We need a portable DVD player for families and commuters: something you open on a train table, a hotel bed or the back seat, put a film in and watch. It's a clamshell with a 7-inch screen in the lid. The screen should also turn right round and fold down flat, facing up. It has to stay wherever it's put, lean back to at least 120 degrees without the player toppling, and never need more than about 8 N at its edge to move. Shut, I want it within 200 x 175 x 50 mm and under 750 g. We plan on 100,000 a year.

The panel is already contracted: 164.8 x 99.8 x 5.65 mm outside, 154.2 x 85.9 mm picture, and none of the picture may be hidden. It plays standard discs (120 mm across, 15 mm hole, 1.2 mm thick), SD cards and USB-A sticks, with 3.5 mm jacks for headphones and AV leads. It must work with our infrared remote. Power comes from a 12 V, 1.5 A mains adapter or the matching regulated car lead, both with a 3.5 x 1.35 mm plug, and the battery has to last a two-hour film. Discs go in and out by hand, must stay put when the player is tilted, and should keep playing through ordinary knocks. The laser must never run while someone can reach the disc.

We're a general consumer electronics works: tool room, machining, presswork, die casting, plastics and rubber moulding, painting and printing, board assembly. Regular suppliers cover extrusions, wire parts, heat treatment, plating, optics, motors and cells.

# The design

**1. What the brief turns into**

- The lid will weigh about 0.29 kg with its centre 67 mm from the tilt axis. Held level it pulls 0.29 × 9.81 × 0.067 = 0.19 N m. Friction must beat that, yet stay under 8 N at the edge.
- People will push the screen against its stops. I take 10 N at the far edge, which is 147 mm from both axes when the lid lies flat: 1.47 N m.
- At 100,000 a year, mouldings and press tools suit nearly every piece.

**2. The panel sets the width, the disc sets the depth**

The panel with its locating ribs and the lid's walls needs about 171 mm; I make the case 177 mm wide. A 123 mm disc well leaves room beside it, so the keys go there in a strip about 31 mm wide. Keys in front of the disc would add at least the 26 mm of the arrow pad to a depth of 159 mm: 185 mm, over the limit.

The disc lies under a top door. A motor tray would have to carry the disc more than 120 mm out in front, on rails and with a third motor fed by the battery. The door needs only a hinge, a spring and a latch.

The lid is 11 mm thick. Two 2 mm faces leave 7 mm for the 5.65 mm panel, its 0.7 mm seat and squeezed foam. The window is 155 × 86.6 mm, so it clears the picture by 0.35 mm or more a side with the panel centred.

**3. One central hinge with two axes**

A lid that wraps 360° under the base would also put the screen outside, but the player would then lie on its door and keys. I use a central hinge that tilts and also swivels 180° on an upright axis. The harness runs through the hollow swivel shaft and out through a hollow left tilt pivot, so neither motion pinches it.

*Tilt.* Disc springs clamp the yoke's right ear between a collar on the tilt shaft and a bronze washer. Three nested springs give 3 × 210 = 630 N. The two rubbing rings have mean radii of 3.0 and 2.8 mm, so greased friction of 0.08 to 0.12 gives 0.29 to 0.44 N m. A single spring would give 0.15 N m at best, and the lid would fall. Two such sets in series double the travel, so wear costs less force.

*Swivel.* Two disc springs in series press with 410 N on two rings of about 5 mm mean radius: 0.33 to 0.49 N m, or 4 to 6 N at the lid's side edge. The 11.1 mm post stands on the foot plate. A 10 N sideways push at the top of the upright lid loads it with 10 × 162 mm = 1.62 N m; the post would rock over its edge only at 410 × 5.56 mm = 2.28 N m.

The 7.8 mm post sets the lid's height. Upright, its lower edge passes 2.4 mm over the keys. A lug on a keyed washer meets a peg on the foot plate at 0 and 180°, so the harness can't be wound up.

**4. Keeping it on its feet**

At 120° the lid's centre lies 41 mm behind the rear feet: 0.29 × 9.81 × 0.041 = 0.12 N m. The 80 g battery sits at the front, 105 mm ahead of those feet, and gives back 0.08 N m. The rest of the base, about 0.28 kg some 60 mm ahead, adds 0.16 N m.

**5. Disc, door and laser**

- The turntable's hub has three sprung catches that snap over the rim of the disc's hole. Two scoops let fingers under the disc.
- The door is one ABS plate, 1.8 mm thick, with moulded pivot studs. Its weight pulls about 18 N mm; the torsion spring gives about 40 N mm about the pivot when shut. It opens to 90°, where tails meet the deck.
- A press on the front left corner works a push-push latch. Spring, latch and switch share the left edge, so they don't twist the door.
- The door switch cuts laser and motors as the door opens. Its plunger is fully out once the door has risen 1.2 mm there, which is 1.2 × 122.5 / 101.5 = 1.4 mm at the front edge. A bare plunger beside the disc would let a finger start the laser with the door open, so the switch sits in a slot 3.8 mm wide and a 6.8 mm tab on the door reaches down to it. Even fully out, the plunger stays 3 mm below the slot's mouth; a small child's finger, 5.6 mm across, dips in by 2.8 − √(2.8² − 1.9²) = 0.7 mm.

**6. A drive that floats**

The pickup runs on two 3 mm rods, with the lens from 22.5 to 58.5 mm radius. Each rod end sits between a spring and a set screw with 0.35 mm of adjustment either way, which squares the pickup to the disc. Two gear stages and a rack move the sled π × 7 × (14/42) × (14/52) = 2.0 mm per motor turn. The whole drive hangs on three rubber dampers.

**7. Keys and ports**

Eight caps sit on tactile switches that trip at 1.6 N. Seven share one frame on thin spring arms; the centre key has its own arm, which runs beneath the arrows. The deck is relieved by 0.4 mm over the arms, so a switch that stands high only lifts its cap.

All sockets stand along the main board's right edge, so the bottom shell needs one slide in its mould. A dark window in the front wall serves the remote; the receiver, which belongs on the main board behind it, isn't in the model yet.

**8. Power**

Two lithium cells in series, 7.4 V and 2 Ah, hold 14.8 Wh. At an estimated 5 W that is 3.0 hours. Two cells charge from 12 V through a step-down stage; three need 12.6 V and would not.

**9. How the pieces are made**

- **Case, lid, door, keys, drive cover:** injection-moulded ABS, with draft, cored bosses and thin ribs. The infrared window is tinted PC.
- **Drive chassis:** moulded 30% glass-filled PBT, with rod grooves open to the pull.
- **Turntable and gear train:** acetal and PA6, alternating so that unlike plastics mesh.
- **Yoke, foot plate, lid bracket, stop washer:** pressed from 1.52 mm 16MnCr5, case-hardened and nickel-plated. The bronze friction washer is pressed too.
- **Shafts:** turned free-cutting steel with milled flats. 
- **Swivel post:** stainless tube faced at both ends, since its length and squareness set the lid.
- **Dampers and lid plugs:** press-moulded rubber.
- **Springs and rods:** coiled wire; ground stainless bar cut to length.
- **Bought:** panel, pickup, motors, speakers, battery, latch, switches, sockets, disc springs, screws, nuts and feet.

**10. Order of assembly**

1. Drive: motors, dampers, motor pinion, first gear, set screws, pickup and rack on the rods, second gear (its wheel covers the rack), springs, cover, turntable.
2. Hinge: press the swivel shaft into the yoke, add the tilt shaft and its stack, set the torque, fit the lid bracket and cable bush, thread the harness, close the barrel cover.
3. Lid: panel, speakers, display board and hinge into the bezel; snap on the rear cover, drive six screws, press in the plugs.
4. Deck: latch, switch, spring and door; keys and key board; foot plate. Stand the swivel post on the foot plate, lower the lid's hinge through both and add stop washer, springs and nut from below.
5. Bottom shell: window, battery, main board, drive.
6. Plug in the cables with the deck raised, close the base, screw from below, stick on the feet, test.

**11. Check against the brief**

| Target | Verdict |
|---|---|
| 200 × 175 × 50 mm shut | Met: 177 × 159 × 42.2, over yoke tail and hinge barrel |
| Under 750 g | 650 g estimated; to be weighed |
| Whole picture visible | Not shown yet: 0.35 mm or more spare a side, but only 0.1 mm with the panel pushed against its ribs. The window's moulding tolerance and the picture's place in the panel must fit in that; set the window's size and place from the panel maker's drawing |
| Leans back to 120° without toppling | Met: the tilt stop is at 189°; balance as in 4 |
| Turns round, folds flat | Met: 180° between stops; 0.9 mm pips keep the lid off the keys |
| Stays where put | Met by calculation: 1.5 times the lid's weight at the lowest friction; to be tested |
| 8 N at the edge | Met by calculation: 4.3 N to lift the lid, 6 N to swivel; to be tested |
| Two-hour film | 3.0 h by calculation; to be tested |
| 12 V, 1.5 A supply | 12 W, so 1.0 A, through an inlet for the 3.5 × 1.35 mm plug; to be tested |
| Discs, cards, sticks, jacks, remote | Provided for, except the remote's receiver; to be tested |
| Disc stays put, plays through knocks | To be tested |
| Laser off when the disc can be reached | Missed so far: off by the time the door's edge is 1.4 mm up, and no finger reaches the switch, but a pen does (see below); to be tested |

Weak spots:

- Hinge friction exceeds what the light base can hold down, so opening the lid takes a second hand on the base. The buyer has yet to be asked whether that will do; if not, the base needs more weight in front. At the highest friction that is about 150 g, which would break the 750 g limit, so the friction must then be held near its lower end too.
- With the base held, the lid bracket should yield from about 10 N at the lid's edge when forced past its stop, and the open door from about 7 N. That leaves the bracket no margin on the 10 N in section 1: it needs thicker steel or a wider leg. No load is set for the door, but stouter ears would make it safer.
- The lid's snap hooks catch by only 0.25 mm; the six screws do the holding.
- Nothing is sealed against spills.
- A pen pushed down the door switch's slot can still start the laser with the door open. A second switch, in series and elsewhere under the door, must be added before release.

design.py (build123d, millimetres) builds the pieces and their assembly, and ends with product, the parts list, where each made piece names the folder of its shop programs. Its other words: bodies: what moves as one, the first standing still; joins: how the copies of a body hold; joints: a tree, each at 0 in the pose drawn; after: joints that move first; holds_by: the pair that keeps a setting, or hand, or load; stops: copies that meet at the end of a range; couples: gears, screws, belts and cables; followers: pushed along until they touch; springs: their two ends; cables: drawn only; order: each copy with the way it comes from, and how far; show: about six seconds of the product at work; limbs: a latch, tab or flap that bends as part of its piece; yearly: how many are made in a year; spec: the ratings, loads, sizes and flows of such a product; turn: leaves its place by turning; aside: pushed off its place meanwhile. Part 1 of 3:

FILE: design.py
"""Portable DVD player with a 7-inch swivel screen."""
from functools import cache
from math import acos, asin, atan2, cos, degrees, hypot, pi, radians, sin, tan

from build123d import *


# Housing
WIDTH, DEPTH, CORNER, WALL = 177, 152, 11, 2
BOTTOM, CREASE, SEAM, RIM, TOP = 1.5, 20, 23, 26.7, 28
BELLY = [(CREASE, 0.1, 0.1, 0.1, 0.1, CORNER - 0.1), (13, 3.2, 4.2, 1.6, 1.8, 11), (6.5, 9, 10.5, 4.5, 4, 11), (BOTTOM, 20, 19, 13, 8, 11)]  # z, insets front, left, right and rear, corner
BELLY_WALL = [(0, 1), (0.4, 0.95), (0.75, 0.7), (1, 0.25)]  # how far each row moves up and in for 1 mm of wall
PANEL, PANEL_Y, PANEL_R, PANEL_SPLIT = (162.4, 125.4), -5.5, 4, 49.7
LIP, BULGE_D = 1, 23  # rear bulge round the swivel
CASE_SCREWS, CASE_JOINT = [(-78, 66), (78, 66), (76, -67), (25, -62), (-57, -62), (-77, 19)], 17.5
FEET, FOOT_D, FOOT_H = [(x, y) for x in (-58, 58) for y in (-47, 63.5)], 8, 2.2
VENTS = [(x, y) for x in range(40, 69, 4) for y in (-15, 25)]
BOSS, PILOT, CLEAR, PLATE_HOLE, HEAD_ROOM, SCREW_SEAT = 4.4, 1.6, 2.3, 2.2, 4.2, 1.5  # for 2 mm thread-forming screws
IR_X, IR_W, IR_Z = 52.5, 27.5, 13.3

# Boards, ports and battery
PORT_X, PORT_LOW, PORT_LONG = 87.5, 6.1, 122
BOARD_T, MAIN_Z, MAIN_EDGE = 1.2, 11.4, 85.3
MAIN_OUTLINE = [(32, -61.5), (80, -61.5), (80, -58.8), (MAIN_EDGE, -58.8), (MAIN_EDGE, 58.8), (80, 58.8), (80, 61.5), (32, 61.5)]
MAIN_SCREWS = [(36, -57.5), (36, -10), (36, 57.5), (80, -41.2), (80, -5.4), (80, 47.6)]
MAIN_PLUGS = {"pickup": (37.5, 6, -90), "drive": (36, -22, -90), "door": (36, -46, -90), "battery": (38, 47.5, -90), "lid": (46, 57.5, 180), "keys": (58, 57.5, 180)}  # x, y, turn
USB_Y, USB_Z, USB = -52, 4.2, (13.1, 5.7)  # USB type A receptacle, flangeless
CARD_Y, CARD, CARD_SOCKET = -23.5, (24.4, 2.3), (29, -13.8, 14.9)  # SD card, 24 x 2.1; length and sides of its socket, Kyocera 5638
JACK_Y, JACK_Z, JACK_NOSE = (2.3, 14.2, 24.6), 2.5, (6, 5, 5)  # 3.5 mm jacks
SLOT_Y, SLOT_L, SLIDER_Z, SLIDER, SHUTTER_Z = 38.7, 10.3, 2.7, (5.8, 4.2), -2.1
POWER_X, POWER_Y, POWER_BODY, POWER_TRAVEL, LEVER, LEVER_Z = -7, 39.7, (8.6, 4.5, 4.4), 2, (2, 1.5, 4), 2.2  # slide switch
POWER_HOLES = [(-2, 0.9), (0, 0.9), (2, 0.9), (-4.1, 1.5), (4.1, 1.5)]  # its pins and frame legs: place and drill
INLET_Y, INLET_Z = 55, 3.3  # DC plug 3.5 x 1.35
BATTERY, BATTERY_AT = (90, 30, 14), (-19.3, -41.2)  # at the front, where it balances the open lid
HARNESS_D, BASE_GRIP, LID_GRIP = 3, (14, 57.5, 7.5), (-30.5, 7.5, 0.7)  # ribs pinch the harness on both sides of the hinge

# Keys
KEY, KEY_X, KEY_Y, KEY_PITCH, KEY_TOP = 9.6, 65.8, 35, 21.25, TOP + 0.3
PAD, PAD_Y, PAD_REACH, PAD_LOW, KEY_GAP = 26, -39, 9.3, TOP - 1.7, 0.25
KEYS = [(KEY_X, KEY_Y - k * KEY_PITCH) for k in range(3)] + [(KEY_X, PAD_Y)]
TACT_H, TACT_D, TACT_TRAVEL = 5, 3.5, 0.25
KEYBOARD_Z, ARM_TOP, ARM_W, ARM_T = PAD_LOW - TACT_H, TOP - WALL, 1.2, 1.1  # the keys hang on spring arms from a frame under the deck
ARM_RELIEF = 0.4  # in the deck over the arms, so that a switch that stands high only lifts its cap
FRAME_TOP, FRAME_LOW, PLAY_LOW, EYE_D, EYE_SLOT = 24.7, 23.4, 22.3, 7.2, 0.8
BAR_Y, BAR_W, SPINE_X, ARM_X, ARM_Y = 21, 2.4, 16, 8, 1.8  # from the middle of the pad; half the spacing of an arrow's and a key's arms
KEYBOARD_OUTLINE = [(52.2, -63.5), (80, -63.5), (80, 43), (52.2, 43)]
KEYBOARD_SCREWS, KEYBOARD_PLUG = [(75, 24.5), (KEY_X, PAD_Y - BAR_Y), (KEY_X, PAD_Y + BAR_Y)], (56.8, 39, 180)

# Disc door and well
DOOR_T, DOOR_GAP, DOOR_OPEN, DOOR_PRESS, PRESS_FIELD = 1.8, 0.4, 90, 0.4, (20, 22)
DOOR_LEFT, DOOR_RIGHT = -PANEL[0] / 2 + DOOR_GAP / 2, PANEL_SPLIT - DOOR_GAP / 2
DOOR_FRONT, DOOR_REAR = PANEL_Y - PANEL[1] / 2 + DOOR_GAP / 2, PANEL_Y + PANEL[1] / 2 - 0.5
DOOR_SIDES, DOOR_SEAT = ((DOOR_LEFT, 1), (DOOR_RIGHT, -1)), 0.8  # each edge with its inward way; how far the seat reaches under the door
PIVOT_Y, PIVOT_Z, STUD_D, STUD_L, EAR = DOOR_REAR - 2.2, 25, 3, 1.6, (2.2, 5.2)
EAR_TAIL = (8.5, 4, 4.6)  # behind the pivot; below it at root and tip
STOP_Z = PIVOT_Z - EAR_TAIL[0]  # lower edge of the tails' stops
EAR_ROOM, STUD_RAMP, DOOR_FITTED = 2, 1.4, 15  # ears and tails move inward as the door is bowed; lead-in under a stud; degrees open as it is sprung in
DISC, WELL_D, TRAY, LEDGE, WELL_Z, WELL_REAR = (-15.8, PANEL_Y), 123, 1.6, 23.6, 20.8, 22  # for a 120 mm disc
SCOOP_D, SCOOP_Z, SCOOP_R, SCOOP_ANGLE = 20, 17, 66, 35  # finger scoops under the disc's rim
WIRE, COIL_D, COIL_TURNS, COIL_PITCH, SPRING_LEGS = 0.7, 4.2, 8.25, 0.8, (7.6, 21)
SPRING_POST, SPRING_REST = (2.6, 4.6), (16, 1)  # section of the post; distance from the coil and height of the door's rib: on long levers the legs press the mandrel little
SPRING_LEAN = degrees(atan2(SPRING_REST[1], SPRING_REST[0]))
SPRING_X, SPRING_Y, SPRING_Z, MANDREL = DOOR_LEFT + EAR[1] + EAR_ROOM + SPRING_POST[0] + 0.45, 52.7, TOP - DOOR_T - (COIL_D + WIRE) / 2, (3.2, 8)  # spring and switch lie on the latch's side, so they don't twist the door
LATCH, LATCH_BODY, CATCH_W, CATCH_Z, CATCH_TRAVEL, DOOR_SWITCH = (-71, -57), (9, 6.5), 3, 21.5, 1.3, (-74.5, -47)
DETECTOR, DETECTOR_OUT, DETECTOR_IN = (6, 3.4, 5.5), 3, 0.9
SWITCH_TAB = 6.8  # on the door; it reaches the door switch in a slot too narrow for a child's finger

# Hinge, about the middle of the tilt axis
HINGE_Y, HINGE_Z, SWIVEL, OPENED, SHUT = 71, 35.7, 2.5, 109, -0.5
BARREL_L, BARREL_R, BARREL_WALL, BARREL_LOW, BARREL_SCREW = 42, 6.5, 1.4, -7, 4
PLATE_T, WASHER_T = 1.52, 1.21
YOKE_L, YOKE_W, YOKE_BEND, YOKE_TOP, TAIL = 36, 10, 2.3, -5.5, (22, 12)
SWIVEL_D, SWIVEL_BORE, SWIVEL_FLAT, SWIVEL_HEAD, SWIVEL_L, SWIVEL_THREAD, SWIVEL_PITCH = 8, 4.6, 3.25, (9.8, 1), 18.1, 5.4, 1
KEYED_PLAY, SWIVEL_SEAT = 0.06, 0.075  # under its head the swivel shaft is so much fuller a side, and tight in the yoke
POST_D, POST_WALL, POST_L = 11.112, 1.5, 7.8
FOOT_Z = YOKE_TOP - PLATE_T - POST_L - PLATE_T
FOOT_PLATE, FOOT_LOBE, FOOT_BORE, FOOT_SCREWS = (53, -11, 2.5), 7.5, SWIVEL_D + 0.2, [(x, y) for x in (-15.5, 15.5) for y in (-8, -0.5)]
PILLARS, PILLAR_TOP = [(-23, 63.6), (23, 63.6)], HINGE_Z + FOOT_Z  # two case screws clamp the foot plate onto the shell
PEG_D, PEG_R, PEG_H, STOP_HUB, STOP_R = 2.5, 7.3, 0.9, 5.8, 8.5
TILT_D, TILT_FLAT, TILT_END, TILT_FLAT_END, TILT_THREAD, TILT_PITCH = 4, 1.5, 7.6, 16.8, 7, 0.7
COLLAR_D, COLLAR_L, BARREL_EYE, FRICTION_D = 7.6, 3.9, 8, 7
SHANK_D, SHANK_END, PADDLE_X, PADDLE_SCREWS = 6, 33.8, 24.2, [(26.9, 0), (31.6, 0)]
EAR_HOLES = (1, TILT_D + 0.1), (-1, SHANK_D + 0.2)  # right and left
BRACKET = [(24.3, -2.9), (34.3, -2.9), (34.3, 4.5), (46, 4.5), (46, 38), (38.5, 38), (38.5, 30),
           (-38.5, 30), (-38.5, 38), (-46, 38), (-46, 4.5), (-38.5, 4.5), (-38.5, 11.2), (24.3, 11.2)]
BRACKET_SCREWS, SUNK_HEADS = [(x, y) for x in (-42.2, 42.2) for y in (8.2, 34.3)], (4.5, 4)  # heads at the paddle and in the bezel
SWIVEL_DISC, TILT_DISC = (16, 8.2, 0.6, 0.11), (8, 4.2, 0.4, 0.05)  # DIN 2093 B 16 and A 8: outside, bore, thickness, cone as loaded
TILT_SETS, TILT_NEST, TILT_WASHER = 2, 3, (9, 4.3, 0.8)  # nested sets in series press with 630 N over 0.3 mm; the rubbing faces of both pivots get hinge grease

# Lid: y runs up the screen from the tilt axis, z toward the viewer
LID_T, LID_WALL, LID_LOW, NOTCH = 11, 1.8, -5, (44, 9)
FACE, INSIDE = LID_T / 2, LID_T / 2 - WALL
PADDLE_Z, DISPLAY_Z, INSULATOR, INSULATOR_AT = PLATE_T - INSIDE, -0.3, (69, 18, 0.25), (-3.5, 20.6)
WIDEST = 180 + degrees(atan2(-YOKE_TOP, TAIL[1]) - asin(INSIDE / hypot(YOKE_TOP, TAIL[1])))  # where the bracket meets the yoke's tail
PIPS = [(-60, 141), (60, 141)]  # keep the lid off the keys when it is folded back
WINDOW, WINDOW_Y, BEVEL = (155, 86.6), 92.4, (163.4, 93.6)
LCD, LCD_Y, LCD_Z, FOAM = (164.8, 99.8, 5.65), 89, 2.8, (10, 80, 1)
GRILLE, GRILLE_Y, HOLE_D, HOLE_PITCH, HOLE_ROWS, BADGE, BADGE_Y = (160.6, 32.8), 23.1, 1.1, 2.85, 21, (27, 9), 24.8
PLUGS = [(s * x, y) for x, y in ((76.6, 143.3), (78.2, 0), (37.5, 0)) for s in (-1, 1)]
PLUG_D, PLUG_H, LID_SEAT = 5.2, 1, 1
SNAPS = [(s * WIDTH / 2, y, 90 - s * 90) for s in (-1, 1) for y in (52, 120)] + [(x, LID_LOW + DEPTH, 90) for x in (-45, 45)]  # on the seam: x, y, outward
SNAP_W, SNAP_Z, SNAP_ARM, BARB = 8, 2, (2, 3), 0.4  # the arm's faces lie so far inside the seam; the bezel's pockets are 0.25 deep and strip off its core
SPEAKERS, SPEAKER_D, SPEAKER_Z = [(-62, GRILLE_Y), (62, GRILLE_Y)], 28, 2.7
DISPLAY_OUTLINE = [(-38.5, 12), (38.5, 12), (38.5, 38), (-38.5, 38)]
DISPLAY_SCREWS = [(-35, 34.5), (35, 15.5)]
DISPLAY_PLUGS = {"base": (-30.5, 16, 0), "panel": (0, 32.5, 180), "left": (-34.5, 25, -90), "right": (34.5, 25, 90)}

# Disc drive: x runs outward from the spindle along the sled's way
DRIVE_TURN, PLATE_Z, CHASSIS_T, COVER_Z, COVER_T = 128, 14.1, 1.5, 19.4, 1
CHASSIS = [(-19.5, -33), (-2, -50.5), (30, -50.5), (47, -34), (49, -24.5), (73, -24.5), (77, -20.5), (77, 17), (73, 21), (-3, 21), (-19.5, 3)]
DAMPERS, DAMPER_Z, DAMPER = [(42, 25.9), (-24.4, -12), (37.6, -49.9)], 11.6, (8, 6, 4, 2)  # flange, neck, bore, flange height
COVER_SCREWS = [(3, 16), (5.5, -14.5), (72, 0)]  # beside the rod springs, which push the cover up
MOTOR_D, MOTOR_H, MOTOR_SHAFT, MOTOR_SCREW = 24.4, 8.8, 2, 8.5
SPINDLE_TIP, PINION_TOP = 23.4, 18.6  # the turntable is pressed home on its shaft, the pinion flush with its shaft's end
PLATTER_D, DISC_Z, DISC_T, HUB_D, FINGERS = 28, 22.2, 1.2, 14.9, (20, 140, 260)  # for a disc's 15 mm hole
HUB_SLOT, NIB_R, NIB_Z, NIB_ARC = 5.2, HUB_D / 2 + 0.6, DISC_Z + DISC_T + 0.3, (68, 15)
LENS, LENS_IN, LENS_OUT, SLED_IN, SLED_OUT, SLED_TOP = 35, 22.5, 58.5, 8, 12, 14
ROD_D, ROD_L, ROD_X, ROD_Y, ROD_Z, SEAT_CHAMFER = 3, 63, 11, 16, 11.6, 1
ROD_ENDS = [(x, y) for x in (ROD_X + 1.8, ROD_X + ROD_L - 1.8) for y in (-ROD_Y, ROD_Y)]  # a spring holds each on a screw that sets the pickup square to the disc
SKEW, SKEW_D, SKEW_L, ROD_SPRING = 0.35, 1.6, 3, (2.5, 0.25, 8, 9)  # range each way, screw; outside, wire, coils, free length
MODULE, BACKLASH, PINION, FIRST, SECOND, GEAR_T = 0.5, 0.08, 14, 42, 52, 1.5
GEAR_LOW, GEAR_HIGH, GEAR_POST, GEAR_ANGLE = 15.8, 17.6, 2.5, 220
RACK_LOW, RACK_TOP = 16, 17.2
RACK_Y, RACK_BACK, RACK_FOOT, RACK_IN, RACK_OUT, RACK_SCREWS = -21.5, -17.6, SLED_TOP + 1.4, 31, 13.5, [(-3.5, -12), (4.5, -12)]


def polar(radius, angle, about=(0, 0)):
    return about[0] + radius * cos(radians(angle)), about[1] + radius * sin(radians(angle))


def meshed(line, turn, teeth, mate):
    """The turn of a mating gear that lies in the direction of line."""
    return line + 180 + ((line - turn) * teeth / 360 + 0.5) * 360 / mate


SECOND_AT = (32, RACK_Y - MODULE * PINION / 2)
FIRST_AT = polar(MODULE * (PINION + SECOND) / 2, GEAR_ANGLE, SECOND_AT)
SLED_MOTOR_AT = polar(MODULE * (PINION + FIRST) / 2, 180, FIRST_AT)
FIRST_TURN = meshed(GEAR_ANGLE, 90, SECOND, PINION)
MOTOR_SCREWS = [(x, y + s * MOTOR_SCREW) for x, y in ((0, 0), SLED_MOTOR_AT) for s in (-1, 1)]
LIMIT_AT = (LENS_IN - RACK_IN - DETECTOR_OUT + DETECTOR_IN, RACK_Y + 2)
LIMIT_TAGS = (LIMIT_AT[0] - DETECTOR[2] - 0.8, LIMIT_AT[1])

DRIVE = Pos(*DISC) * Rot(0, 0, DRIVE_TURN)
FOOT = Pos(0, HINGE_Y, HINGE_Z)
HINGE = FOOT * Rot(0, 0, SWIVEL)
LID = HINGE * Rot(180 - OPENED, 0, 0)
PORTS = Plane.YZ.offset(PORT_X)
POSTS = [tuple((DRIVE * Pos(*p)).position)[:2] for p in DAMPERS]
FOOT_HOLES = FOOT_SCREWS + [(x, y - HINGE_Y) for x, y in PILLARS]
CASE_BOSSES = (CASE_SCREWS, CASE_JOINT), (PILLARS, PILLAR_TOP)
POST_TOP = DAMPER_Z + CHASSIS_T + DAMPER[3] - 0.3
CUT, KEEP, APART = Mode.SUBTRACT, Mode.INTERSECT, Mode.PRIVATE


def rect(w, d, r=0, at=((0, 0),)):
    with BuildSketch() as s, Locations(*at):
        RectangleRounded(w, d, r) if r else Rectangle(w, d)
    return s.sketch


def span(x0, x1, y0, y1, r=0):
    return rect(abs(x1 - x0), abs(y1 - y0), r, [((x0 + x1) / 2, (y0 + y1) / 2)])


def rounds(d, at=((0, 0),)):
    with BuildSketch() as s, Locations(*at):
        Circle(d / 2)
    return s.sketch


def outline(points, r=0):
    with BuildSketch() as s:
        Polygon(*points, align=None)
        if r:
            fillet(s.vertices(), r)
    return s.sketch


def rise(sketch, z0, z1, draft=0, mode=Mode.ADD, on=Plane.XY):
    """Extrudes a sketch from z0 to z1 over a plane; the draft narrows it toward z1."""
    start = Plane(on.offset(z0).origin, z_dir=on.z_dir * (z1 - z0))
    solids = [Solid.extrude(on.offset(z0) * face, on.z_dir * (z1 - z0)) for face in sketch.faces()]
    if draft:
        solids = [s.draft(s.faces().sort_by(Axis(start.origin, start.z_dir))[1:-1], start, draft) for s in solids]
    if mode != APART:
        add(solids, mode=mode)
    return solids[0]


def turned(points, mode=Mode.ADD, arc=360, start=0):
    """Revolves a profile of (radius, z) about z."""
    return revolve((Rot(90, 0, 0) * outline(points)).rotate(Axis.Z, start).faces(), Axis.Z, arc, mode=mode)


def case(inset=0, y=0):
    return rect(WIDTH - 2 * inset, DEPTH - 2 * inset, CORNER - inset, [(0, y)])


def panel(grow=0):
    return rect(PANEL[0] + 2 * grow, PANEL[1] + 2 * grow, PANEL_R + grow, [(0, PANEL_Y)])


def seam(inset):
    """The base's outline where shell and deck meet."""
    return case(inset) + rounds(BULGE_D - 2 * inset, [(0, HINGE_Y)])


# ---------------------------------------------------------------- base

@cache
def belly(wall=0):
    with BuildPart() as body:
        for (z, front, left, right, rear, r), (up, inward) in zip(BELLY, BELLY_WALL):
            k = wall * inward
            with BuildSketch(Plane.XY.offset(z + wall * up)):
                add(span(-WIDTH / 2 + left + k, WIDTH / 2 - right - k, -DEPTH / 2 + front + k, DEPTH / 2 - rear - k, r - k))
        loft()
        loft([Pos(0, 0, CREASE) * case(wall + BELLY[0][1]).face(), Pos(0, 0, SEAM) * case(wall).face()], ruled=True)
    return body.part


@cache
def shell_body(wall=0):
    k = 0.85 * wall
    with BuildPart() as body:
        add(belly(wall))
        ports = rise(span(60, PORT_X + 0.75 - wall * 1.15, -PORT_LONG / 2 + k, PORT_LONG / 2 - k), CREASE + 1, PORT_LOW + k, 1, APART)
        ports = ports.fillet(3.5 - k, ports.edges().group_by(Axis.Z)[0].filter_by(Axis.X))
        if not wall:
            ports = ports.fillet(0.6, ports.faces().sort_by(Axis.X)[-1].edges().sort_by(Axis.Z)[:-1])
        bulge = rise(rounds(BULGE_D - 2 * wall, [(0, HINGE_Y)]), SEAM, BOTTOM + 0.5 + wall, 3, APART)
        add([ports, bulge.fillet(4 - wall, bulge.edges().group_by(Axis.Z)[0])])
    return body.part


def port_field():
    return span(-PORT_LONG / 2 + 1.2, PORT_LONG / 2 - 1.9, PORT_LOW + 2.4, CREASE + 0.3, 2)


def port_openings():
    """The sunk port field and the holes in it, as the side core forms them."""
    with BuildPart() as core:
        rise(port_field(), 0, 2, on=PORTS)
        holes = [rect(USB[0] + 0.6, USB[1] + 0.6, 0.5, [(USB_Y, MAIN_Z + USB_Z)]), rect(CARD[0] + 1, CARD[1] + 0.8, 0.4, [(CARD_Y, MAIN_Z + 1.4)]),
                 rect(SLOT_L, SLIDER[1] + 0.6, 1.5, [(SLOT_Y, MAIN_Z + SLIDER_Z)]), rounds(4.2, [(INLET_Y, MAIN_Z + INLET_Z)]),
                 *(rounds(d + 0.6, [(y, MAIN_Z + JACK_Z)]) for y, d in zip(JACK_Y, JACK_NOSE))]
        rise(Sketch(holes), 0, -2, on=PORTS)
    return core.part


def ir_outline(grow=0):
    """Seen from the front; it runs on above the seam."""
    w, low = IR_W / 2 + grow, IR_Z - grow
    return outline([(IR_X - w + 1.5, low), (IR_X + w - 0.9, low), (IR_X + w, SEAM + 6), (IR_X - w - 1.5, SEAM + 6)], 2.5 + grow)


def through_front(sketch, mode):
    return rise(sketch, DEPTH / 2 - 12, DEPTH / 2 + 1, mode=mode, on=Plane.XZ)

def make_bottom_shell():
    floor, (bl, bw, bh), (bx, by), (gx, gy, gz) = BOTTOM + WALL, BATTERY, BATTERY_AT, BASE_GRIP
    with BuildPart() as room:
        add(shell_body(WALL))
        for at, top in CASE_BOSSES:
            rise(rounds(8, at), BOTTOM, top, 1, CUT)
        rise(rect(1.6, 12, at=[(x, y + 6) for x, y in PILLARS]), BOTTOM, PILLAR_TOP, 0.5, CUT)  # ribs under the foot plate's rear edge
        rise(rounds(BOSS + 0.3, MAIN_SCREWS), BOTTOM, MAIN_Z - BOARD_T, 1, CUT)
        rise(rounds(DAMPER[2] + 0.2, POSTS), BOTTOM, POST_TOP, 0.5, CUT)
        for w, d in ((7.6, 1.3), (1.3, 7.6)):  # ribs that carry the dampers
            rise(rect(w, d, at=POSTS), BOTTOM, DAMPER_Z - DAMPER[3], 0.6, CUT)
        gaps = [rect(30, 5, at=[(bx + s * bl / 2, by - bw / 2) for s in (-1, 1)]), rect(5, 14, at=[(bx + bl / 2 + 1, by + bw / 2 - 4)])]  # for two bosses and the leads
        rise(rect(bl + 3.6, bw + 3.6, at=[BATTERY_AT]) - rect(bl + 0.8, bw + 0.8, at=[BATTERY_AT]) - gaps, BOTTOM, floor + bh, 0.5, CUT)  # wall round the battery
        rise(rect(3, 1.2, at=[(gx, gy + s * (HARNESS_D + 1) / 2) for s in (-1, 1)]), BOTTOM, gz + 2, 0.5, CUT)
    with BuildPart() as shell:
        add(shell_body())
        add(room.part, mode=CUT)
        rise(seam(WALL - 0.9) - seam(WALL), SEAM, SEAM + LIP)
        for at, top in CASE_BOSSES:
            rise(rounds(HEAD_ROOM + 0.8, at), BOTTOM - 1, top - SCREW_SEAT, 1, CUT)
            rise(rounds(CLEAR, at), top - 2, top, mode=CUT)
        rise(rounds(PILOT, MAIN_SCREWS), MAIN_Z - BOARD_T, MAIN_Z - 6.6, mode=CUT)
        rise(rounds(PILOT, POSTS), POST_TOP, POST_TOP - 6.5, mode=CUT)
        rise(rounds(FOOT_D + 0.6, FEET), BOTTOM, FOOT_H, mode=CUT)
        rise(rect(1.6, 18, 0.7, VENTS), BOTTOM, floor, mode=CUT)
        add(port_openings(), mode=CUT)
        through_front(ir_outline(), CUT)
    return shell.part


def make_ir_window():
    with BuildPart() as flange:  # glued to the inside of the wall
        add(belly(WALL))
        add(belly(WALL + 1.1), mode=CUT)
        through_front(ir_outline(1.6), KEEP)
    with BuildPart() as window:
        add(belly())
        add(belly(WALL), mode=CUT)
        through_front(ir_outline(-0.15), KEEP)
        add(flange.part)
    return window.part


@cache
def deck_body(wall=0):
    with BuildPart() as body:
        levels = [(SEAM, case(wall)), (RIM - 0.4 - wall * 0.8, case(wall + 0.1)), (RIM - wall * 0.9, case(wall + 0.5)), (TOP - wall, panel(0.8))]
        loft([Pos(0, 0, z) * s.face() for z, s in levels], ruled=True)
        rise(rounds(BULGE_D - 2 * wall, [(0, HINGE_Y)]), SEAM, RIM + 0.2 - wall * 0.9, 2)
    return body.part


def door_outline(grow=0, rear=0):
    with BuildSketch() as s:
        add(span(DOOR_LEFT - grow, DOOR_RIGHT + grow, DOOR_FRONT - grow, DOOR_REAR + grow + rear))
        fillet(s.vertices().group_by(Axis.X)[0].sort_by(Axis.Y)[0], PANEL_R + grow)
        fillet(s.vertices().group_by(Axis.X)[0].sort_by(Axis.Y)[-1], 1.5 * (1 - rear) + grow)  # tighter, as the open door stands in this corner
    return s.sketch


def tray(wall=0):
    """The door's recess with its seat and the disc well; with wall, its outside."""
    low, rear = WELL_Z - wall, PIVOT_Y - 10 - wall
    seat = [(y, TOP - DOOR_T - 0.05 - wall - (PIVOT_Y - y) * radians(DOOR_PRESS)) for y in (rear, -DEPTH)]  # sinks toward the latch, which needs the press
    with BuildPart() as body:
        rise(door_outline(DOOR_GAP + wall, 0.7), TOP - 0.9 * wall, low, 0.6)
        rise(outline([*seat, (-DEPTH, low), (rear + 1, low)]), -WIDTH, WIDTH, mode=CUT, on=Plane.YZ)
        rise(door_outline(wall - DOOR_SEAT), TOP - 0.9 * wall, low, 0.6)
        with BuildSketch() as ledge:
            add(span(-WIDTH, WIDTH / 2, -DEPTH, WELL_REAR - wall))
            add(rounds(WELL_D + 2 * wall, [DISC]), mode=CUT)
        rise(ledge.sketch, low, LEDGE - wall, mode=CUT)
        for s in (-1, 1):
            scoop = rise(rounds(SCOOP_D + 1.2 * wall, [polar(SCOOP_R, s * SCOOP_ANGLE, DISC)]), LEDGE - wall, SCOOP_Z - wall, 28, APART)
            add(scoop.fillet(2 + wall, scoop.edges().group_by(Axis.Z)[0]))
    return body.part


def drive_opening():
    with BuildPart() as opening:
        plan = DRIVE * offset(outline(CHASSIS), 1.2, mode=APART)
        rise(plan, WELL_Z - TRAY, WELL_Z + 0.8, 4)
        rise(plan, WELL_Z - TRAY, STOP_Z, -1)
    return opening.part


def hinge_windows():
    """Openings from below: arches that bear on the door's studs, slots that stop its tails, and a window under the spring."""
    r, low, (length, root, tip) = STUD_D / 2 + 0.1, WELL_Z - TRAY - 1, EAR_TAIL
    with BuildSketch() as arch:
        with BuildLine():
            Polyline((-r, PIVOT_Z), (-r - 0.3, low), (r + 0.3, low), (r, PIVOT_Z))
            ThreePointArc((r, PIVOT_Z), (0, PIVOT_Z + r), (-r, PIVOT_Z))
        make_face()
    slot = outline([(PIVOT_Y - tip, PIVOT_Z - length - 1), (PIVOT_Y - tip, PIVOT_Z - length + 1), (PIVOT_Y - root - 0.45, WELL_Z),
                    (DOOR_REAR, PIVOT_Z + 0.8), (PIVOT_Y + length, PIVOT_Z + 0.8), (PIVOT_Y + length, PIVOT_Z - length - 1)])
    with BuildPart() as windows:
        for x, way in DOOR_SIDES:
            rise(Pos(PIVOT_Y, 0) * arch.sketch, x - way * 0.2, x - way * 2.6, on=Plane.YZ)
            blade = rise(span(x + way * (EAR[0] - 0.25), x + way * (EAR[1] + EAR_ROOM), PIVOT_Y - 20, PIVOT_Y + 20), PIVOT_Z - length - 1, TOP, 0.6, APART)
            add(blade.intersect(rise(slot, -WIDTH, WIDTH, mode=APART, on=Plane.YZ)))
        leg = (COIL_D + WIRE) / 2 + (SPRING_Z - STOP_Z) * tan(radians(SPRING_LEAN))  # the deck's leg bears on the window's lower edge
        rise(span(SPRING_X - 0.8, SPRING_X + 11.5, SPRING_Y - leg, SPRING_Y + leg), STOP_Z, SPRING_Z, 3)
    return windows.part


def arm_relief():
    """Ends at the key frame's bars, where the roots of the arms bear on the deck."""
    spine, pad = KEY_X + SPINE_X - BAR_W / 2, rect(PAD + 2 * ARM_W + 0.4, 2 * BAR_Y - BAR_W, at=KEYS[3:])
    return pad + [span(KEY_X, spine, y - ARM_Y - ARM_W, y + ARM_Y + ARM_W) for _, y in KEYS[:3]]


def make_deck():
    foot_screws, foot_top = [(x, HINGE_Y + y) for x, y in FOOT_SCREWS], PILLAR_TOP + PLATE_T
    stop, post, (thick, long) = PIVOT_Y - EAR_TAIL[2] - 2, SPRING_X - 0.45, SPRING_POST
    with BuildPart() as room:
        add(deck_body(WALL))
        rise(seam(WALL - 1.05), SEAM, SEAM + LIP + 0.2)
        rise(arm_relief(), ARM_TOP, ARM_TOP + ARM_RELIEF)
    with BuildPart() as deck:
        add(deck_body())
        add(room.part, mode=CUT)
        add(tray(TRAY))
        for x, y in foot_screws[1::2] + PILLARS:  # ribs tie the hinge's bosses to the tray
            rise(span(x - 0.6, x + 0.6, DOOR_REAR + 2, y), RIM - 0.5, foot_top + 0.4, 0.5)
        for at, top, low in ((CASE_SCREWS[:3], RIM - 0.5, CASE_JOINT), (CASE_SCREWS[3:], LEDGE - 1, CASE_JOINT), (foot_screws, RIM - 0.5, foot_top),
                             (PILLARS, RIM - 0.2, foot_top), (KEYBOARD_SCREWS, TOP - 1, KEYBOARD_Z)):
            rise(rounds(BOSS + 0.2, at), top, low, 1)
            rise(rounds(PILOT, at), low, min(top - 0.1, low + 7), mode=CUT)
        rise(panel(0.25) - panel(-0.25), TOP, TOP - 0.4, mode=CUT)  # groove round the key panel
        add(tray(), mode=CUT)
        for x, way in DOOR_SIDES:  # a pad over each stud, a cradle under it, and below the floor a stop for each tail
            rise(span(x - way, x - way * 3.6, PIVOT_Y - 3, PIVOT_Y + 3), PIVOT_Z - 0.2, TOP - 1.1)
            rise(span(x - way * 1.2, x + way * (EAR[0] - 0.1), PIVOT_Y - 1.6, PIVOT_Y + 0.8), WELL_Z, PIVOT_Z - STUD_D / 2 - 0.1)
            for inner, low in ((1.6, STOP_Z), (EAR_ROOM + 1.3, STOP_Z + 1.2)):  # its inner wall ends above the battery's plug
                rise(span(x + way * (EAR[0] - 1.6), x + way * (EAR[1] + inner), stop, DOOR_REAR), WELL_Z - TRAY, low, 1)
        rise(span(post - thick - 1, post, stop, DOOR_REAR + 2.5) + span(post, post + 3, SPRING_Y, SPRING_Y + 4.8), WELL_Z - TRAY, STOP_Z, 1)  # under the spring's post and behind its leg
        rise(span(post - 1.6, post - 0.4, DOOR_REAR + 2, DOOR_REAR + 6.5), RIM - 0.5, WELL_Z - TRAY, 0.5)  # braces the rear wall there
        add([hinge_windows(), drive_opening()], mode=CUT)
        for y, top in ((SPRING_Y + long / 2, SPRING_Z + 1.9), (DOOR_REAR + 2, PIVOT_Z - 2.5)):  # the post, its rib to the rear wall under the open door, and the mandrel
            rise(span(post - thick, post, SPRING_Y - long / 2, y), WELL_Z, top, 0.6)
        rise(rounds(MANDREL[0], [(SPRING_Y, SPRING_Z)]), SPRING_X - 1, SPRING_X + MANDREL[1], on=Plane.YZ)
        rise(rect(LATCH_BODY[0] + 0.2, LATCH_BODY[1] + 0.2, at=[LATCH]), LEDGE, LEDGE - TRAY, mode=CUT)
        rise(rect(DETECTOR[0] + 4.8, DETECTOR[1] + 2.8, at=[DOOR_SWITCH]), LEDGE - 1, LEDGE - SWITCH_TAB - 1.2, 0.5)  # walls of the door switch's slot
        for grow, deeper in ((2.4, 0), (0.4, 1.5)):  # the slot, and the hole in its floor for the switch's body
            rise(rect(DETECTOR[0] + grow, DETECTOR[1] + 0.4, at=[DOOR_SWITCH]), LEDGE, LEDGE - SWITCH_TAB - deeper, 0.5, CUT)
        rise(rounds(BULGE_D - 3, [(0, HINGE_Y)]), TOP, RIM - 0.1, mode=CUT)
        rise(rounds(POST_D + 0.6, [(0, HINGE_Y)]), TOP, SEAM, mode=CUT)
        for size, r, at in ((KEY, 2.3, KEYS[:3]), (PAD, 4, KEYS[3:])):
            rise(rect(size + 2 * KEY_GAP, size + 2 * KEY_GAP, r + KEY_GAP, at), TOP, TOP - WALL, mode=CUT)
            rise(rect(size + 2, size + 2, r + 1, at), TOP, TOP - 0.8, 45, CUT)
        rise(rect(12.4, 3.4, at=[(x, y - 8) for x, y in KEYS[:3]]), TOP, TOP - 0.2, mode=CUT)  # legend fields
    return deck.part


def ear_profile():
    """Its tail stops the open door."""
    (length, root, tip), under = EAR_TAIL, TOP - DOOR_T - PIVOT_Z
    return Pos(PIVOT_Y, PIVOT_Z) * outline([(-24, under), (-2, 0.4 - root), (0, -root), (length, -tip), (length, 2.2 - tip), (4, 0.5), (2, 0.5), (2, under)])


def make_door():
    """The left stud is hooked in first; then the door, nearly shut, is bowed upward to spring in the right one."""
    under, (hx, hy), ear, leg = TOP - DOOR_T, LATCH, ear_profile(), SPRING_X + COIL_TURNS * COIL_PITCH
    with BuildPart() as door:
        rise(door_outline(), under, TOP, 1)
        chamfer(door.edges().group_by(Axis.Z)[-1].sort_by(Axis.Y)[-1], 1.2)
        field = [span(DOOR_LEFT - 9, DOOR_LEFT + PRESS_FIELD[0] + k, DOOR_FRONT - 9, DOOR_FRONT + PRESS_FIELD[1] + k, 5 + k) for k in (0.2, -0.2)]
        rise(field[0] - field[1], TOP, TOP - 0.3, mode=CUT)
        rise((rounds(112, [DISC]) - rounds(110, [DISC])) & span(-WIDTH, WIDTH, -DEPTH, PIVOT_Y - 14), under, under - 1)  # stiffening rib
        rise(rounds(HUB_D + 8, [DISC]), under, under + 0.45, 70, CUT)  # room over the hub
        rise(rect(1, 6, at=[(leg + 1.1, SPRING_Y - 7)]), under, under - 1.8)  # keeps the spring on its mandrel
        rise(rect(5, 1, at=[(leg - 1, SPRING_Y - SPRING_REST[0] - 0.5)]), under, under - SPRING_REST[1])  # the spring's leg bears here
        for x, way in DOOR_SIDES:
            x0, x1 = (x + way * inset for inset in EAR)
            add(rise(ear, x0, x1, mode=APART, on=Plane.YZ).intersect(rise(span(x0, x1, 0, DEPTH), under, WELL_Z - 1, 0.6, APART)))
            rise(span(x + way * 0.1, x0 + way, PIVOT_Y - STUD_D / 2, PIVOT_Y + STUD_D / 2), under, PIVOT_Z)
            stud = rise(rounds(STUD_D, [(PIVOT_Y, PIVOT_Z)]), x0 + way, x - way * STUD_L, mode=APART, on=Plane.YZ)
            add(stud.chamfer(0.4, None, stud.faces().sort_by(Axis.X)[0 if way > 0 else -1].edges()))
            tip = x - way * STUD_L
            rise(outline([(tip, PIVOT_Z), (tip, PIVOT_Z - STUD_D / 2), (tip + way * STUD_RAMP, PIVOT_Z - STUD_D / 2)]), -DOOR_REAR, 0, mode=CUT, on=Plane.XZ)
        rise(span(hx - 0.8, hx + 0.8, hy - 1.8, hy + 1.8), under, CATCH_Z - 2.2, 0.6)  # hook
        rise(rect(4, 1.2, at=[DOOR_SWITCH]), under, under - SWITCH_TAB, 0.6)  # tab that works the door switch
        rise(outline([(hx, CATCH_Z), (hx - 1.7, CATCH_Z), (hx - 1.7, CATCH_Z - 0.6), (hx - 0.6, CATCH_Z - 2.2), (hx, CATCH_Z - 2.2)]), -hy - CATCH_W / 2, -hy + CATCH_W / 2, on=Plane.XZ)
    return door.part


def make_door_spring():
    """Coil along z; the deck's leg points to -y, the door's to -x."""
    r, high = COIL_D / 2, COIL_TURNS * COIL_PITCH
    with BuildPart() as spring:
        rise(rounds(COIL_D + WIRE) - rounds(COIL_D - WIRE), -WIRE / 2, high + WIRE / 2)
        rise(rounds(WIRE - 0.01, [(r, 0)]), 0, SPRING_LEGS[0], on=Plane.XZ)
        rise(rounds(WIRE - 0.01, [(r, high)]), 0, -SPRING_LEGS[1], on=Plane.YZ)
    return spring.part


def make_latch():
    w, d = LATCH_BODY
    with BuildPart() as latch:
        rise(rect(w, d), LEDGE, LEDGE - 8)
        rise(rect(w + 2, d + 2, 0.5), LEDGE, LEDGE + 0.8)
        for s in (-1, 1):  # barbs under the ledge
            rise(outline([(s * d / 2, LEDGE - TRAY), (s * (d / 2 + 0.5), LEDGE - TRAY), (s * d / 2, LEDGE - TRAY - 2.5)]), -1.5, 1.5, on=Plane.YZ)
        rise(span(-2, 1.2, -2.4, 2.4), LEDGE + 1, CATCH_Z - 2.2 - (PIVOT_Y - LATCH[1]) * radians(DOOR_PRESS), mode=CUT)
        rise(span(-2.6 - CATCH_TRAVEL, 0, -1.55, 1.55), CATCH_Z - 0.05, CATCH_Z + 1.25, mode=CUT)
    return latch.part


def make_latch_catch():
    with BuildPart() as catch:
        rise(outline([(-2.6, CATCH_Z), (-0.85, CATCH_Z), (-0.85, CATCH_Z + 0.2), (-1.6, CATCH_Z + 1.2), (-2.6, CATCH_Z + 1.2)]), -CATCH_W / 2, CATCH_W / 2, on=Plane.XZ)
    return catch.part


def make_detector():
    w, d, h = DETECTOR
    with BuildPart() as switch:
        rise(rect(w, d), 0, -h)
        rise(rect(w + 2, d), 0, -0.8)
        rise(rounds(1.7), 0, -3.2, mode=CUT)
        rise(rect(0.4, 1, at=[(-1.8, 0), (1.8, 0)]), -h, -h - 1)  # solder tags
    return switch.part


def make_plunger():
    with BuildPart() as plunger:
        rise(rounds(1.6), -1, DETECTOR_OUT)
        fillet(plunger.edges().sort_by(Axis.Z)[-1], 0.5)
    return plunger.part


def key_cap(low):
    with BuildPart() as cap:
        rise(rect(KEY, KEY, 2.3), low, KEY_TOP, 1)
        fillet(cap.edges().group_by(Axis.Z)[-1], 0.5)
    return cap.part


def arrow_cap():
    """The quarter of the pad that points to +x; it dips toward the centre key."""
    inner, gap = KEY / 2 + 2 * KEY_GAP, KEY_GAP * 1.4
    with BuildPart() as key:
        with BuildSketch() as s:
            Polygon((gap, 0), (PAD + gap, -PAD), (PAD + gap, PAD), align=None)
            add(rect(PAD, PAD, 4), mode=KEEP)
            add(rect(2 * inner, 2 * inner, 2.8), mode=CUT)
        rise(s.sketch, PAD_LOW, KEY_TOP)
        with BuildSketch() as dish:
            with BuildLine():
                SagittaArc((inner - 2, TOP - 0.7), (PAD / 2 - 0.8, KEY_TOP), 0.12)
                Polyline((PAD / 2 - 0.8, KEY_TOP), (inner - 2, KEY_TOP), (inner - 2, TOP - 0.7))
            make_face()
        rise(dish.sketch, -PAD, PAD, mode=CUT, on=Plane.XZ)
    return key.part


def key_eyes(d, at):
    """The first lies far from the others, and is a slot."""
    with BuildSketch() as eyes:
        with Locations(at[0]):
            SlotCenterToCenter(EYE_SLOT, d, 90)
        add(rounds(d, at[1:]))
    return eyes.sketch


def key_frame():
    """Three keys and the four arrows in one moulding, about the middle of the pad; the key board clamps it under the deck."""
    rows, eyes, edge, beside = [y - PAD_Y for _, y in KEYS[:3]], [(x - KEY_X, y - PAD_Y) for x, y in KEYBOARD_SCREWS], PAD / 2, PAD / 2 + 0.5
    cap, arrow, low = key_cap(PAD_LOW), arrow_cap(), ARM_TOP - ARM_T
    lines, fourfold = [y + s * ARM_Y for y in rows for s in (-1, 1)], lambda x, y: [(s * x, t * y) for s in (-1, 1) for t in (-1, 1)]
    arms = [span(KEY / 2 - 1.6, SPINE_X, y - ARM_W / 2, y + ARM_W / 2) for y in lines]
    for x, start in ((ARM_X, edge - 1.6), (beside, ARM_X - 1)):  # up and down hang on arms that run outward, left and right on arms beside them
        arms.append(rect(ARM_W, BAR_Y + BAR_W / 2 - start, at=fourfold(x, (BAR_Y + BAR_W / 2 + start) / 2)))
    arms.append(rect(2, 1.6, at=fourfold(edge - 0.6, ARM_X - 0.2)))
    feet = [rect(1.6, ARM_W, at=[(KEY / 2 - 0.8, y) for y in lines]), rect(ARM_W, 1.6, at=fourfold(ARM_X, edge - 0.8)), rect(1.6, 1.6, at=fourfold(edge - 0.8, ARM_X - 0.2))]
    bars = span(SPINE_X - BAR_W / 2, SPINE_X + BAR_W / 2, -BAR_Y, rows[0] + 5) + [
        span(x, SPINE_X + BAR_W / 2, y - BAR_W / 2, y + BAR_W / 2) for x, y in (eyes[0], *((-beside - ARM_W / 2, s * BAR_Y) for s in (-1, 1)))]
    with BuildPart() as frame:
        add([Pos(0, y) * cap for y in rows] + [Rot(0, 0, a) * arrow for a in (0, 90, 180, 270)])
        rise(Sketch() + feet, low, PAD_LOW)
        rise(Sketch() + arms, low, ARM_TOP)
        rise((Sketch() + arms) & bars, FRAME_TOP, low)
        rise(bars + key_eyes(EYE_D, eyes), FRAME_TOP, FRAME_LOW)
        rise(key_eyes(EYE_D, eyes[:2]), FRAME_LOW, KEYBOARD_Z, 1)
        rise(key_eyes(BOSS + 0.4, eyes), KEYBOARD_Z, FRAME_TOP, 1, CUT)
    return frame.part


def make_key_frame():
    """Each arrow lies in a quadrant of its own."""
    with BuildPart() as frame:
        add(key_frame(), rotation=(0, 0, -45))
        split(bisect_by=Plane.YZ.offset(frame.part.bounding_box().max.X - BAR_W / 2), keep=Keep.BOTTOM)  # a flat for the gate
    return frame.part


def make_play_key():
    """Its spring arm runs under the arrows to an eye that is clamped with the key frame's."""
    with BuildPart() as key:
        add(key_cap(PLAY_LOW))
        rise(outline([(2, 3.6), (4.8, 6.4), (4.8, 14.6), (0, 19.4), (0, 22.8), (7.2, 15.6), (7.2, 5.2), (3.6, 1.6)]), PLAY_LOW, PLAY_LOW + ARM_T)
        rise(rect(KEY - 2.2, KEY - 2.2, 0.6), PLAY_LOW, PAD_LOW - 1, 1, CUT)
        rise(rounds(TACT_D + 0.2), PAD_LOW, PAD_LOW - 1, mode=CUT)  # socket on the switch's button
        rise(rounds(EYE_D, [(0, BAR_Y)]), KEYBOARD_Z, FRAME_LOW)
        rise(rounds(BOSS + 0.3, [(0, BAR_Y)]), KEYBOARD_Z, FRAME_LOW, mode=CUT)
    return key.part


def make_tact_switch():
    with BuildPart() as switch:
        rise(rect(6, 6, 0.3), 0, 3.5)
        rise(rect(9, 0.7, at=[(0, -2.25), (0, 2.25)]), 0, 0.3)
        rise(rounds(TACT_D + 0.1), 3.5, 3 - TACT_TRAVEL, mode=CUT)
    return switch.part


def make_tact_button():
    with BuildPart() as button:
        rise(rounds(TACT_D), 3, TACT_H)
    return button.part


def board(points, screws, *holes):
    with BuildPart() as plate:
        rise(outline(points, 1) - [rounds(PLATE_HOLE, screws), *holes], 0, BOARD_T)
    return plate.part

def make_main_board():
    return board(MAIN_OUTLINE, MAIN_SCREWS, *(rounds(d, [(PORT_X + POWER_X, POWER_Y + y)]) for y, d in POWER_HOLES))


def make_key_board():
    return board(KEYBOARD_OUTLINE, KEYBOARD_SCREWS)


def make_display_board():
    return board(DISPLAY_OUTLINE, DISPLAY_SCREWS)


# The sockets stand on z = 0 with the port face at x = 0.

def make_usb_socket():
    with BuildPart() as socket:
        rise(rect(*USB, 0.5, [(0, USB_Z)]), -0.3, -14.3, on=Plane.YZ)
        rise(span(-14.3, -3, -5.5, 5.5), 0, USB_Z)
        rise(rect(12.5, 5.1, 0.2, [(0, USB_Z)]), 0, -9.2, mode=CUT, on=Plane.YZ)
    return socket.part


def make_usb_tongue():
    with BuildPart() as tongue:
        rise(rect(11.1, 1.8, 0.2, [(0, USB_Z + 1)]), -0.8, -9.2, on=Plane.YZ)
    return tongue.part


def make_card_socket():
    mouth, (length, *sides) = MAIN_EDGE - PORT_X, CARD_SOCKET
    with BuildPart() as socket:
        rise(span(mouth - length, mouth, *sides), 0, 2.9)
        rise(rect(*CARD, at=[(0, 0.3 + CARD[1] / 2)]), 0, mouth - length + 1, mode=CUT, on=Plane.YZ)
    return socket.part


def make_jack(nose):
    with BuildPart() as jack:
        rise(span(-14.2, -2.2, -3, 3), 0, 5)
        rise(rounds(nose, [(0, JACK_Z)]), -2.2, 0.2, on=Plane.YZ)
        rise(rounds(3.6, [(0, JACK_Z)]), 0.2, -13.8, mode=CUT, on=Plane.YZ)
    return jack.part


def make_inlet():
    with BuildPart() as inlet:
        rise(span(-13.5, -2, -3.2, 3.2), 0, 6.5)
        rise(rounds(3.9, [(0, INLET_Z)]), -2, -10.5, mode=CUT, on=Plane.YZ)
        rise(rounds(1.3, [(0, INLET_Z)]), -3, -10.5, on=Plane.YZ)
    return inlet.part


def make_power_switch():
    """About the middle of its body; the lever points to -y and slides along x."""
    length, depth, high = POWER_BODY
    with BuildPart() as switch:
        rise(rect(length - 0.4, depth), 0.2, high - 0.2)
        rise(span(-length / 2, length / 2, -depth / 2, depth / 2 - 0.8), 0, high)  # steel frame
        rise(rect(LEVER[0] + POWER_TRAVEL + 0.2, LEVER[1] + 0.2, at=[(0, LEVER_Z)]), depth / 2, depth / 2 - 1, mode=CUT, on=Plane.XZ)
        rise(rect(0.6, 0.4, at=[(x, 0) for x, _ in POWER_HOLES[:3]]), 0.8, -3.2)
        rise(rect(0.3, 1.1, at=[(x, 0) for x, _ in POWER_HOLES[3:]]), 1, -3)
    return switch.part


def make_power_lever():
    with BuildPart() as lever:
        rise(rect(*LEVER[:2], at=[(-POWER_TRAVEL / 2, LEVER_Z)]), POWER_BODY[1] / 2 - 0.95, POWER_BODY[1] / 2 + LEVER[2], on=Plane.XZ)
    return lever.part


def make_slider():
    """z points out of the port face."""
    with BuildPart() as slider:
        rise(rect(SLOT_L + 5, SLIDER[1] + 1, 0.5), SHUTTER_Z - 1, SHUTTER_Z)  # shutter behind the slot
        rise(rect(*SLIDER, 1.2), SHUTTER_Z, 0.5, 1)
        rise(rect(0.9, SLIDER[1] - 1, 0.2, [(x, 0) for x in (-1.7, 0, 1.7)]), 0.5, 0.9, 10)
        rise(rect(LEVER[0] + 0.2, LEVER[1] + 0.2, at=[(0, LEVER_Z - SLIDER_Z)]), SHUTTER_Z - 1, POWER_X + POWER_BODY[1] / 2 + LEVER[2], mode=CUT)
    return slider.part


def make_battery():
    with BuildPart() as pack:
        rise(rect(*BATTERY[:2]), 0, BATTERY[2])
        fillet(pack.edges().filter_by(Axis.X), 2)
    return pack.part


# ---------------------------------------------------------------- lid

@cache
def lid_half(side, wall=0):
    """The front (1) or rear (-1) half's outside; with wall, the room in it."""
    with BuildPart() as body:
        rise(case(wall, LID_LOW + DEPTH / 2), 0, side * (FACE - wall * WALL / LID_WALL), 1.5)
        if (r := (1.2 if side > 0 else 3.5) - wall) > 0:
            fillet(body.edges().group_by(Axis.Z)[-1 if side > 0 else 0], r)
        rise(notch(wall), side * (FACE + 1), -side, 1, CUT)
    return body.part


def notch(grow=0):
    return span(-NOTCH[0] / 2 - grow - 0.1, NOTCH[0] / 2 + grow + 0.1, -20, NOTCH[1] + grow, 2.5 + grow)


def lid_lip(grow=0):
    y = LID_LOW + DEPTH / 2
    return case(LID_WALL - 0.9 - grow, y) - case(LID_WALL + grow, y) - span(-43, 43, -20, 20) - rounds(8 - 2 * grow, PLUGS[:2])


def at_snaps(points, width=SNAP_W):
    """A section of (inset from the seam, z) at each snap."""
    body = rise(outline([(-inset, z) for inset, z in points]), -width / 2, width / 2, mode=APART, on=Plane.XZ)
    return [Pos(x, y) * Rot(0, 0, a) * body for x, y, a in SNAPS]


def barb(high, lead_in):
    face = SNAP_ARM[0]
    return [(face, SNAP_Z + high + lead_in), (face - BARB, SNAP_Z + high), (face - BARB, SNAP_Z), (face, SNAP_Z - BARB / 2)]


def grille_holes():
    rows = [GRILLE_Y + (k - HOLE_ROWS // 2) * HOLE_PITCH / 2 for k in range(HOLE_ROWS)]
    across = int(GRILLE[0] / HOLE_PITCH) - 1
    holes = [(i * HOLE_PITCH / 2, y) for k, y in enumerate(rows) for i in range(-across, across + 1) if (i + k) % 2 == 0]
    return [(x, y) for x, y in holes if not (abs(x) < BADGE[0] / 2 and abs(y - BADGE_Y) < BADGE[1] / 2) and not (abs(x) < NOTCH[0] / 2 + 2.3 and y < NOTCH[1] + 2.3)]


def make_bezel():
    window_at, (lw, lh, _), (gx, gy, gz) = [(0, WINDOW_Y)], LCD, LID_GRIP
    with BuildPart() as bezel:
        add(lid_half(1))
        add(lid_half(1, LID_WALL), mode=CUT)
        rise(lid_lip(0.1), 0, LIP + 0.2, mode=CUT)
        add(at_snaps(barb(0.8, 0.4), SNAP_W + 1), mode=CUT)
        rise(rect(WINDOW[0] + 6, WINDOW[1] + 5, 2, window_at), INSIDE, LCD_Z)  # seat of the panel
        rise(rect(1.1, 50, at=[(s * (lw / 2 + 0.8), LCD_Y) for s in (-1, 1)]), INSIDE, 0.6, 0.5)
        rise(rect(14, 1.1, at=[(x, LCD_Y + s * (lh / 2 + 0.8)) for x in (-28, 28) for s in (-1, 1)]), INSIDE, 0.6, 0.5)
        rise(rounds(SPEAKER_D + 2.4, SPEAKERS), INSIDE, SPEAKER_Z - 1.2)
        rise(rounds(SPEAKER_D + 0.3, SPEAKERS), SPEAKER_Z, 0, mode=CUT)
        rise(rounds(SPEAKER_D - 3, SPEAKERS), INSIDE, 0, mode=CUT)
        rise(rounds(HEAD_ROOM + 2.2, PLUGS), INSIDE + 0.5, 0, 1)
        rise(rounds(HEAD_ROOM, PLUGS), FACE, LID_SEAT, 0.5, CUT)
        rise(rounds(CLEAR, PLUGS), LID_SEAT, 0, mode=CUT)
        for at, low, floor in ((BRACKET_SCREWS, PADDLE_Z, INSIDE), (DISPLAY_SCREWS, DISPLAY_Z, INSIDE + 0.5)):
            rise(rounds(BOSS + 0.2, at), INSIDE, low, 1)
            rise(rounds(PILOT, at), low, floor, mode=CUT)
        rise(rect(1.2, 2, at=[(gx + s * (HARNESS_D + 1.04) / 2, gy) for s in (-1, 1)]), INSIDE, gz - 1.5, 0.5)
        rise(rounds(SHANK_D), -PADDLE_X, PADDLE_X, mode=CUT, on=Plane.YZ)
        rise(rect(*BEVEL, 5, window_at), FACE, FACE - 0.3, mode=CUT)
        loft([Pos(0, 0, FACE - 0.3) * rect(BEVEL[0] - 0.8, BEVEL[1] - 0.8, 4.6, window_at).face(), Pos(0, 0, LCD_Z + 0.9) * rect(*WINDOW, 0.6, window_at).face()], ruled=True, mode=CUT)
        rise(rect(*WINDOW, 0.6, window_at), LCD_Z + 0.9, 0, mode=CUT)
        outer, inner = (rect(GRILLE[0] + 2 * k, GRILLE[1] + 2 * k, 4.5 + k, [(0, GRILLE_Y)]) - notch(0.9 - k) for k in (0.2, -0.2))
        rise(outer - inner, FACE, FACE - 0.3, mode=CUT)
        pits = [Pos(x, y, FACE - (WALL if hypot(abs(x) - SPEAKERS[1][0], y - GRILLE_Y) < SPEAKER_D / 2 - 2.3 else 0.8)) for x, y in grille_holes()]
        with Locations(*pits):  # blind away from the speakers
            Cylinder(HOLE_D / 2, WALL + 1, align=(Align.CENTER, Align.CENTER, Align.MIN), mode=CUT)
    return bezel.part


def tail_slot(mode):
    # lets the yoke's tail through the rear cover
    rise(span(-TAIL[0] / 2 - 0.5, TAIL[0] / 2 + 0.5, NOTCH[1] - 1, TAIL[1] + 1.6), -FACE, 0.2 - INSIDE, mode=mode)


def make_rear_cover():
    (x0, low), (x1, _), boss, (face, back) = *BRACKET[:2], PLUGS[4][0], SNAP_ARM
    with BuildPart() as room:
        add(lid_half(-1, LID_WALL))
        rise(span(x0 - 0.3, x1 + 0.3, low - 0.2, 0), -INSIDE, 0)  # clears the bracket's leg
        rise(rounds(BOSS + 0.2, PLUGS), -FACE, 0, 1, CUT)
        for y0, y1, top in ((LID_LOW, -1.7, -0.3), (0.6, 2.2, -1.7)):  # ribs lead the cable bush's load to the screw
            rise(span(boss, -NOTCH[0] / 2, y0, y1), -FACE, top, 0.5, CUT)
    with BuildPart() as cover:
        add(lid_half(-1))
        add(room.part, mode=CUT)
        rise(lid_lip(), 0, LIP)
        add(at_snaps([(1.5, -INSIDE), (back + 0.1, -INSIDE), (back, SNAP_Z + 1), *barb(0.2, 0.8), (face, LIP), (1.5, LIP)]))
        rise(rounds(PILOT, PLUGS), 0, LID_SEAT - 5.5, mode=CUT)
        rise(rounds(SHANK_D), -PADDLE_X, PADDLE_X, mode=CUT, on=Plane.YZ)
        rise(rounds(3, PIPS), -FACE, -FACE - 0.9, 15)
        tail_slot(CUT)
    return cover.part


def make_plug():
    with BuildPart() as plug:
        rise(rounds(PLUG_D), 0, PLUG_H)
        fillet(plug.edges().sort_by(Axis.Z)[-1], 0.5)
        rise(rounds(HEAD_ROOM + 0.4), 0, -2)
        chamfer(plug.edges().sort_by(Axis.Z)[0], 0.3)
    return plug.part


def make_lcd_frame():
    with BuildPart() as frame:
        rise(rect(*LCD[:2], 0.5, [(0, LCD_Y)]), LCD_Z, LCD_Z - LCD[2])
        rise(rect(WINDOW[0] + 2, WINDOW[1] + 2, at=[(0, WINDOW_Y)]), LCD_Z, LCD_Z - 1.6, mode=CUT)
    return frame.part


def make_lcd_glass():
    with BuildPart() as glass:
        rise(rect(WINDOW[0] + 2, WINDOW[1] + 2, at=[(0, WINDOW_Y)]), LCD_Z - 0.2, LCD_Z - 1.6)
    return glass.part


def make_foam_pad():
    with BuildPart() as pad:
        rise(rect(*FOAM[:2], 1), 0, FOAM[2])
    return pad.part
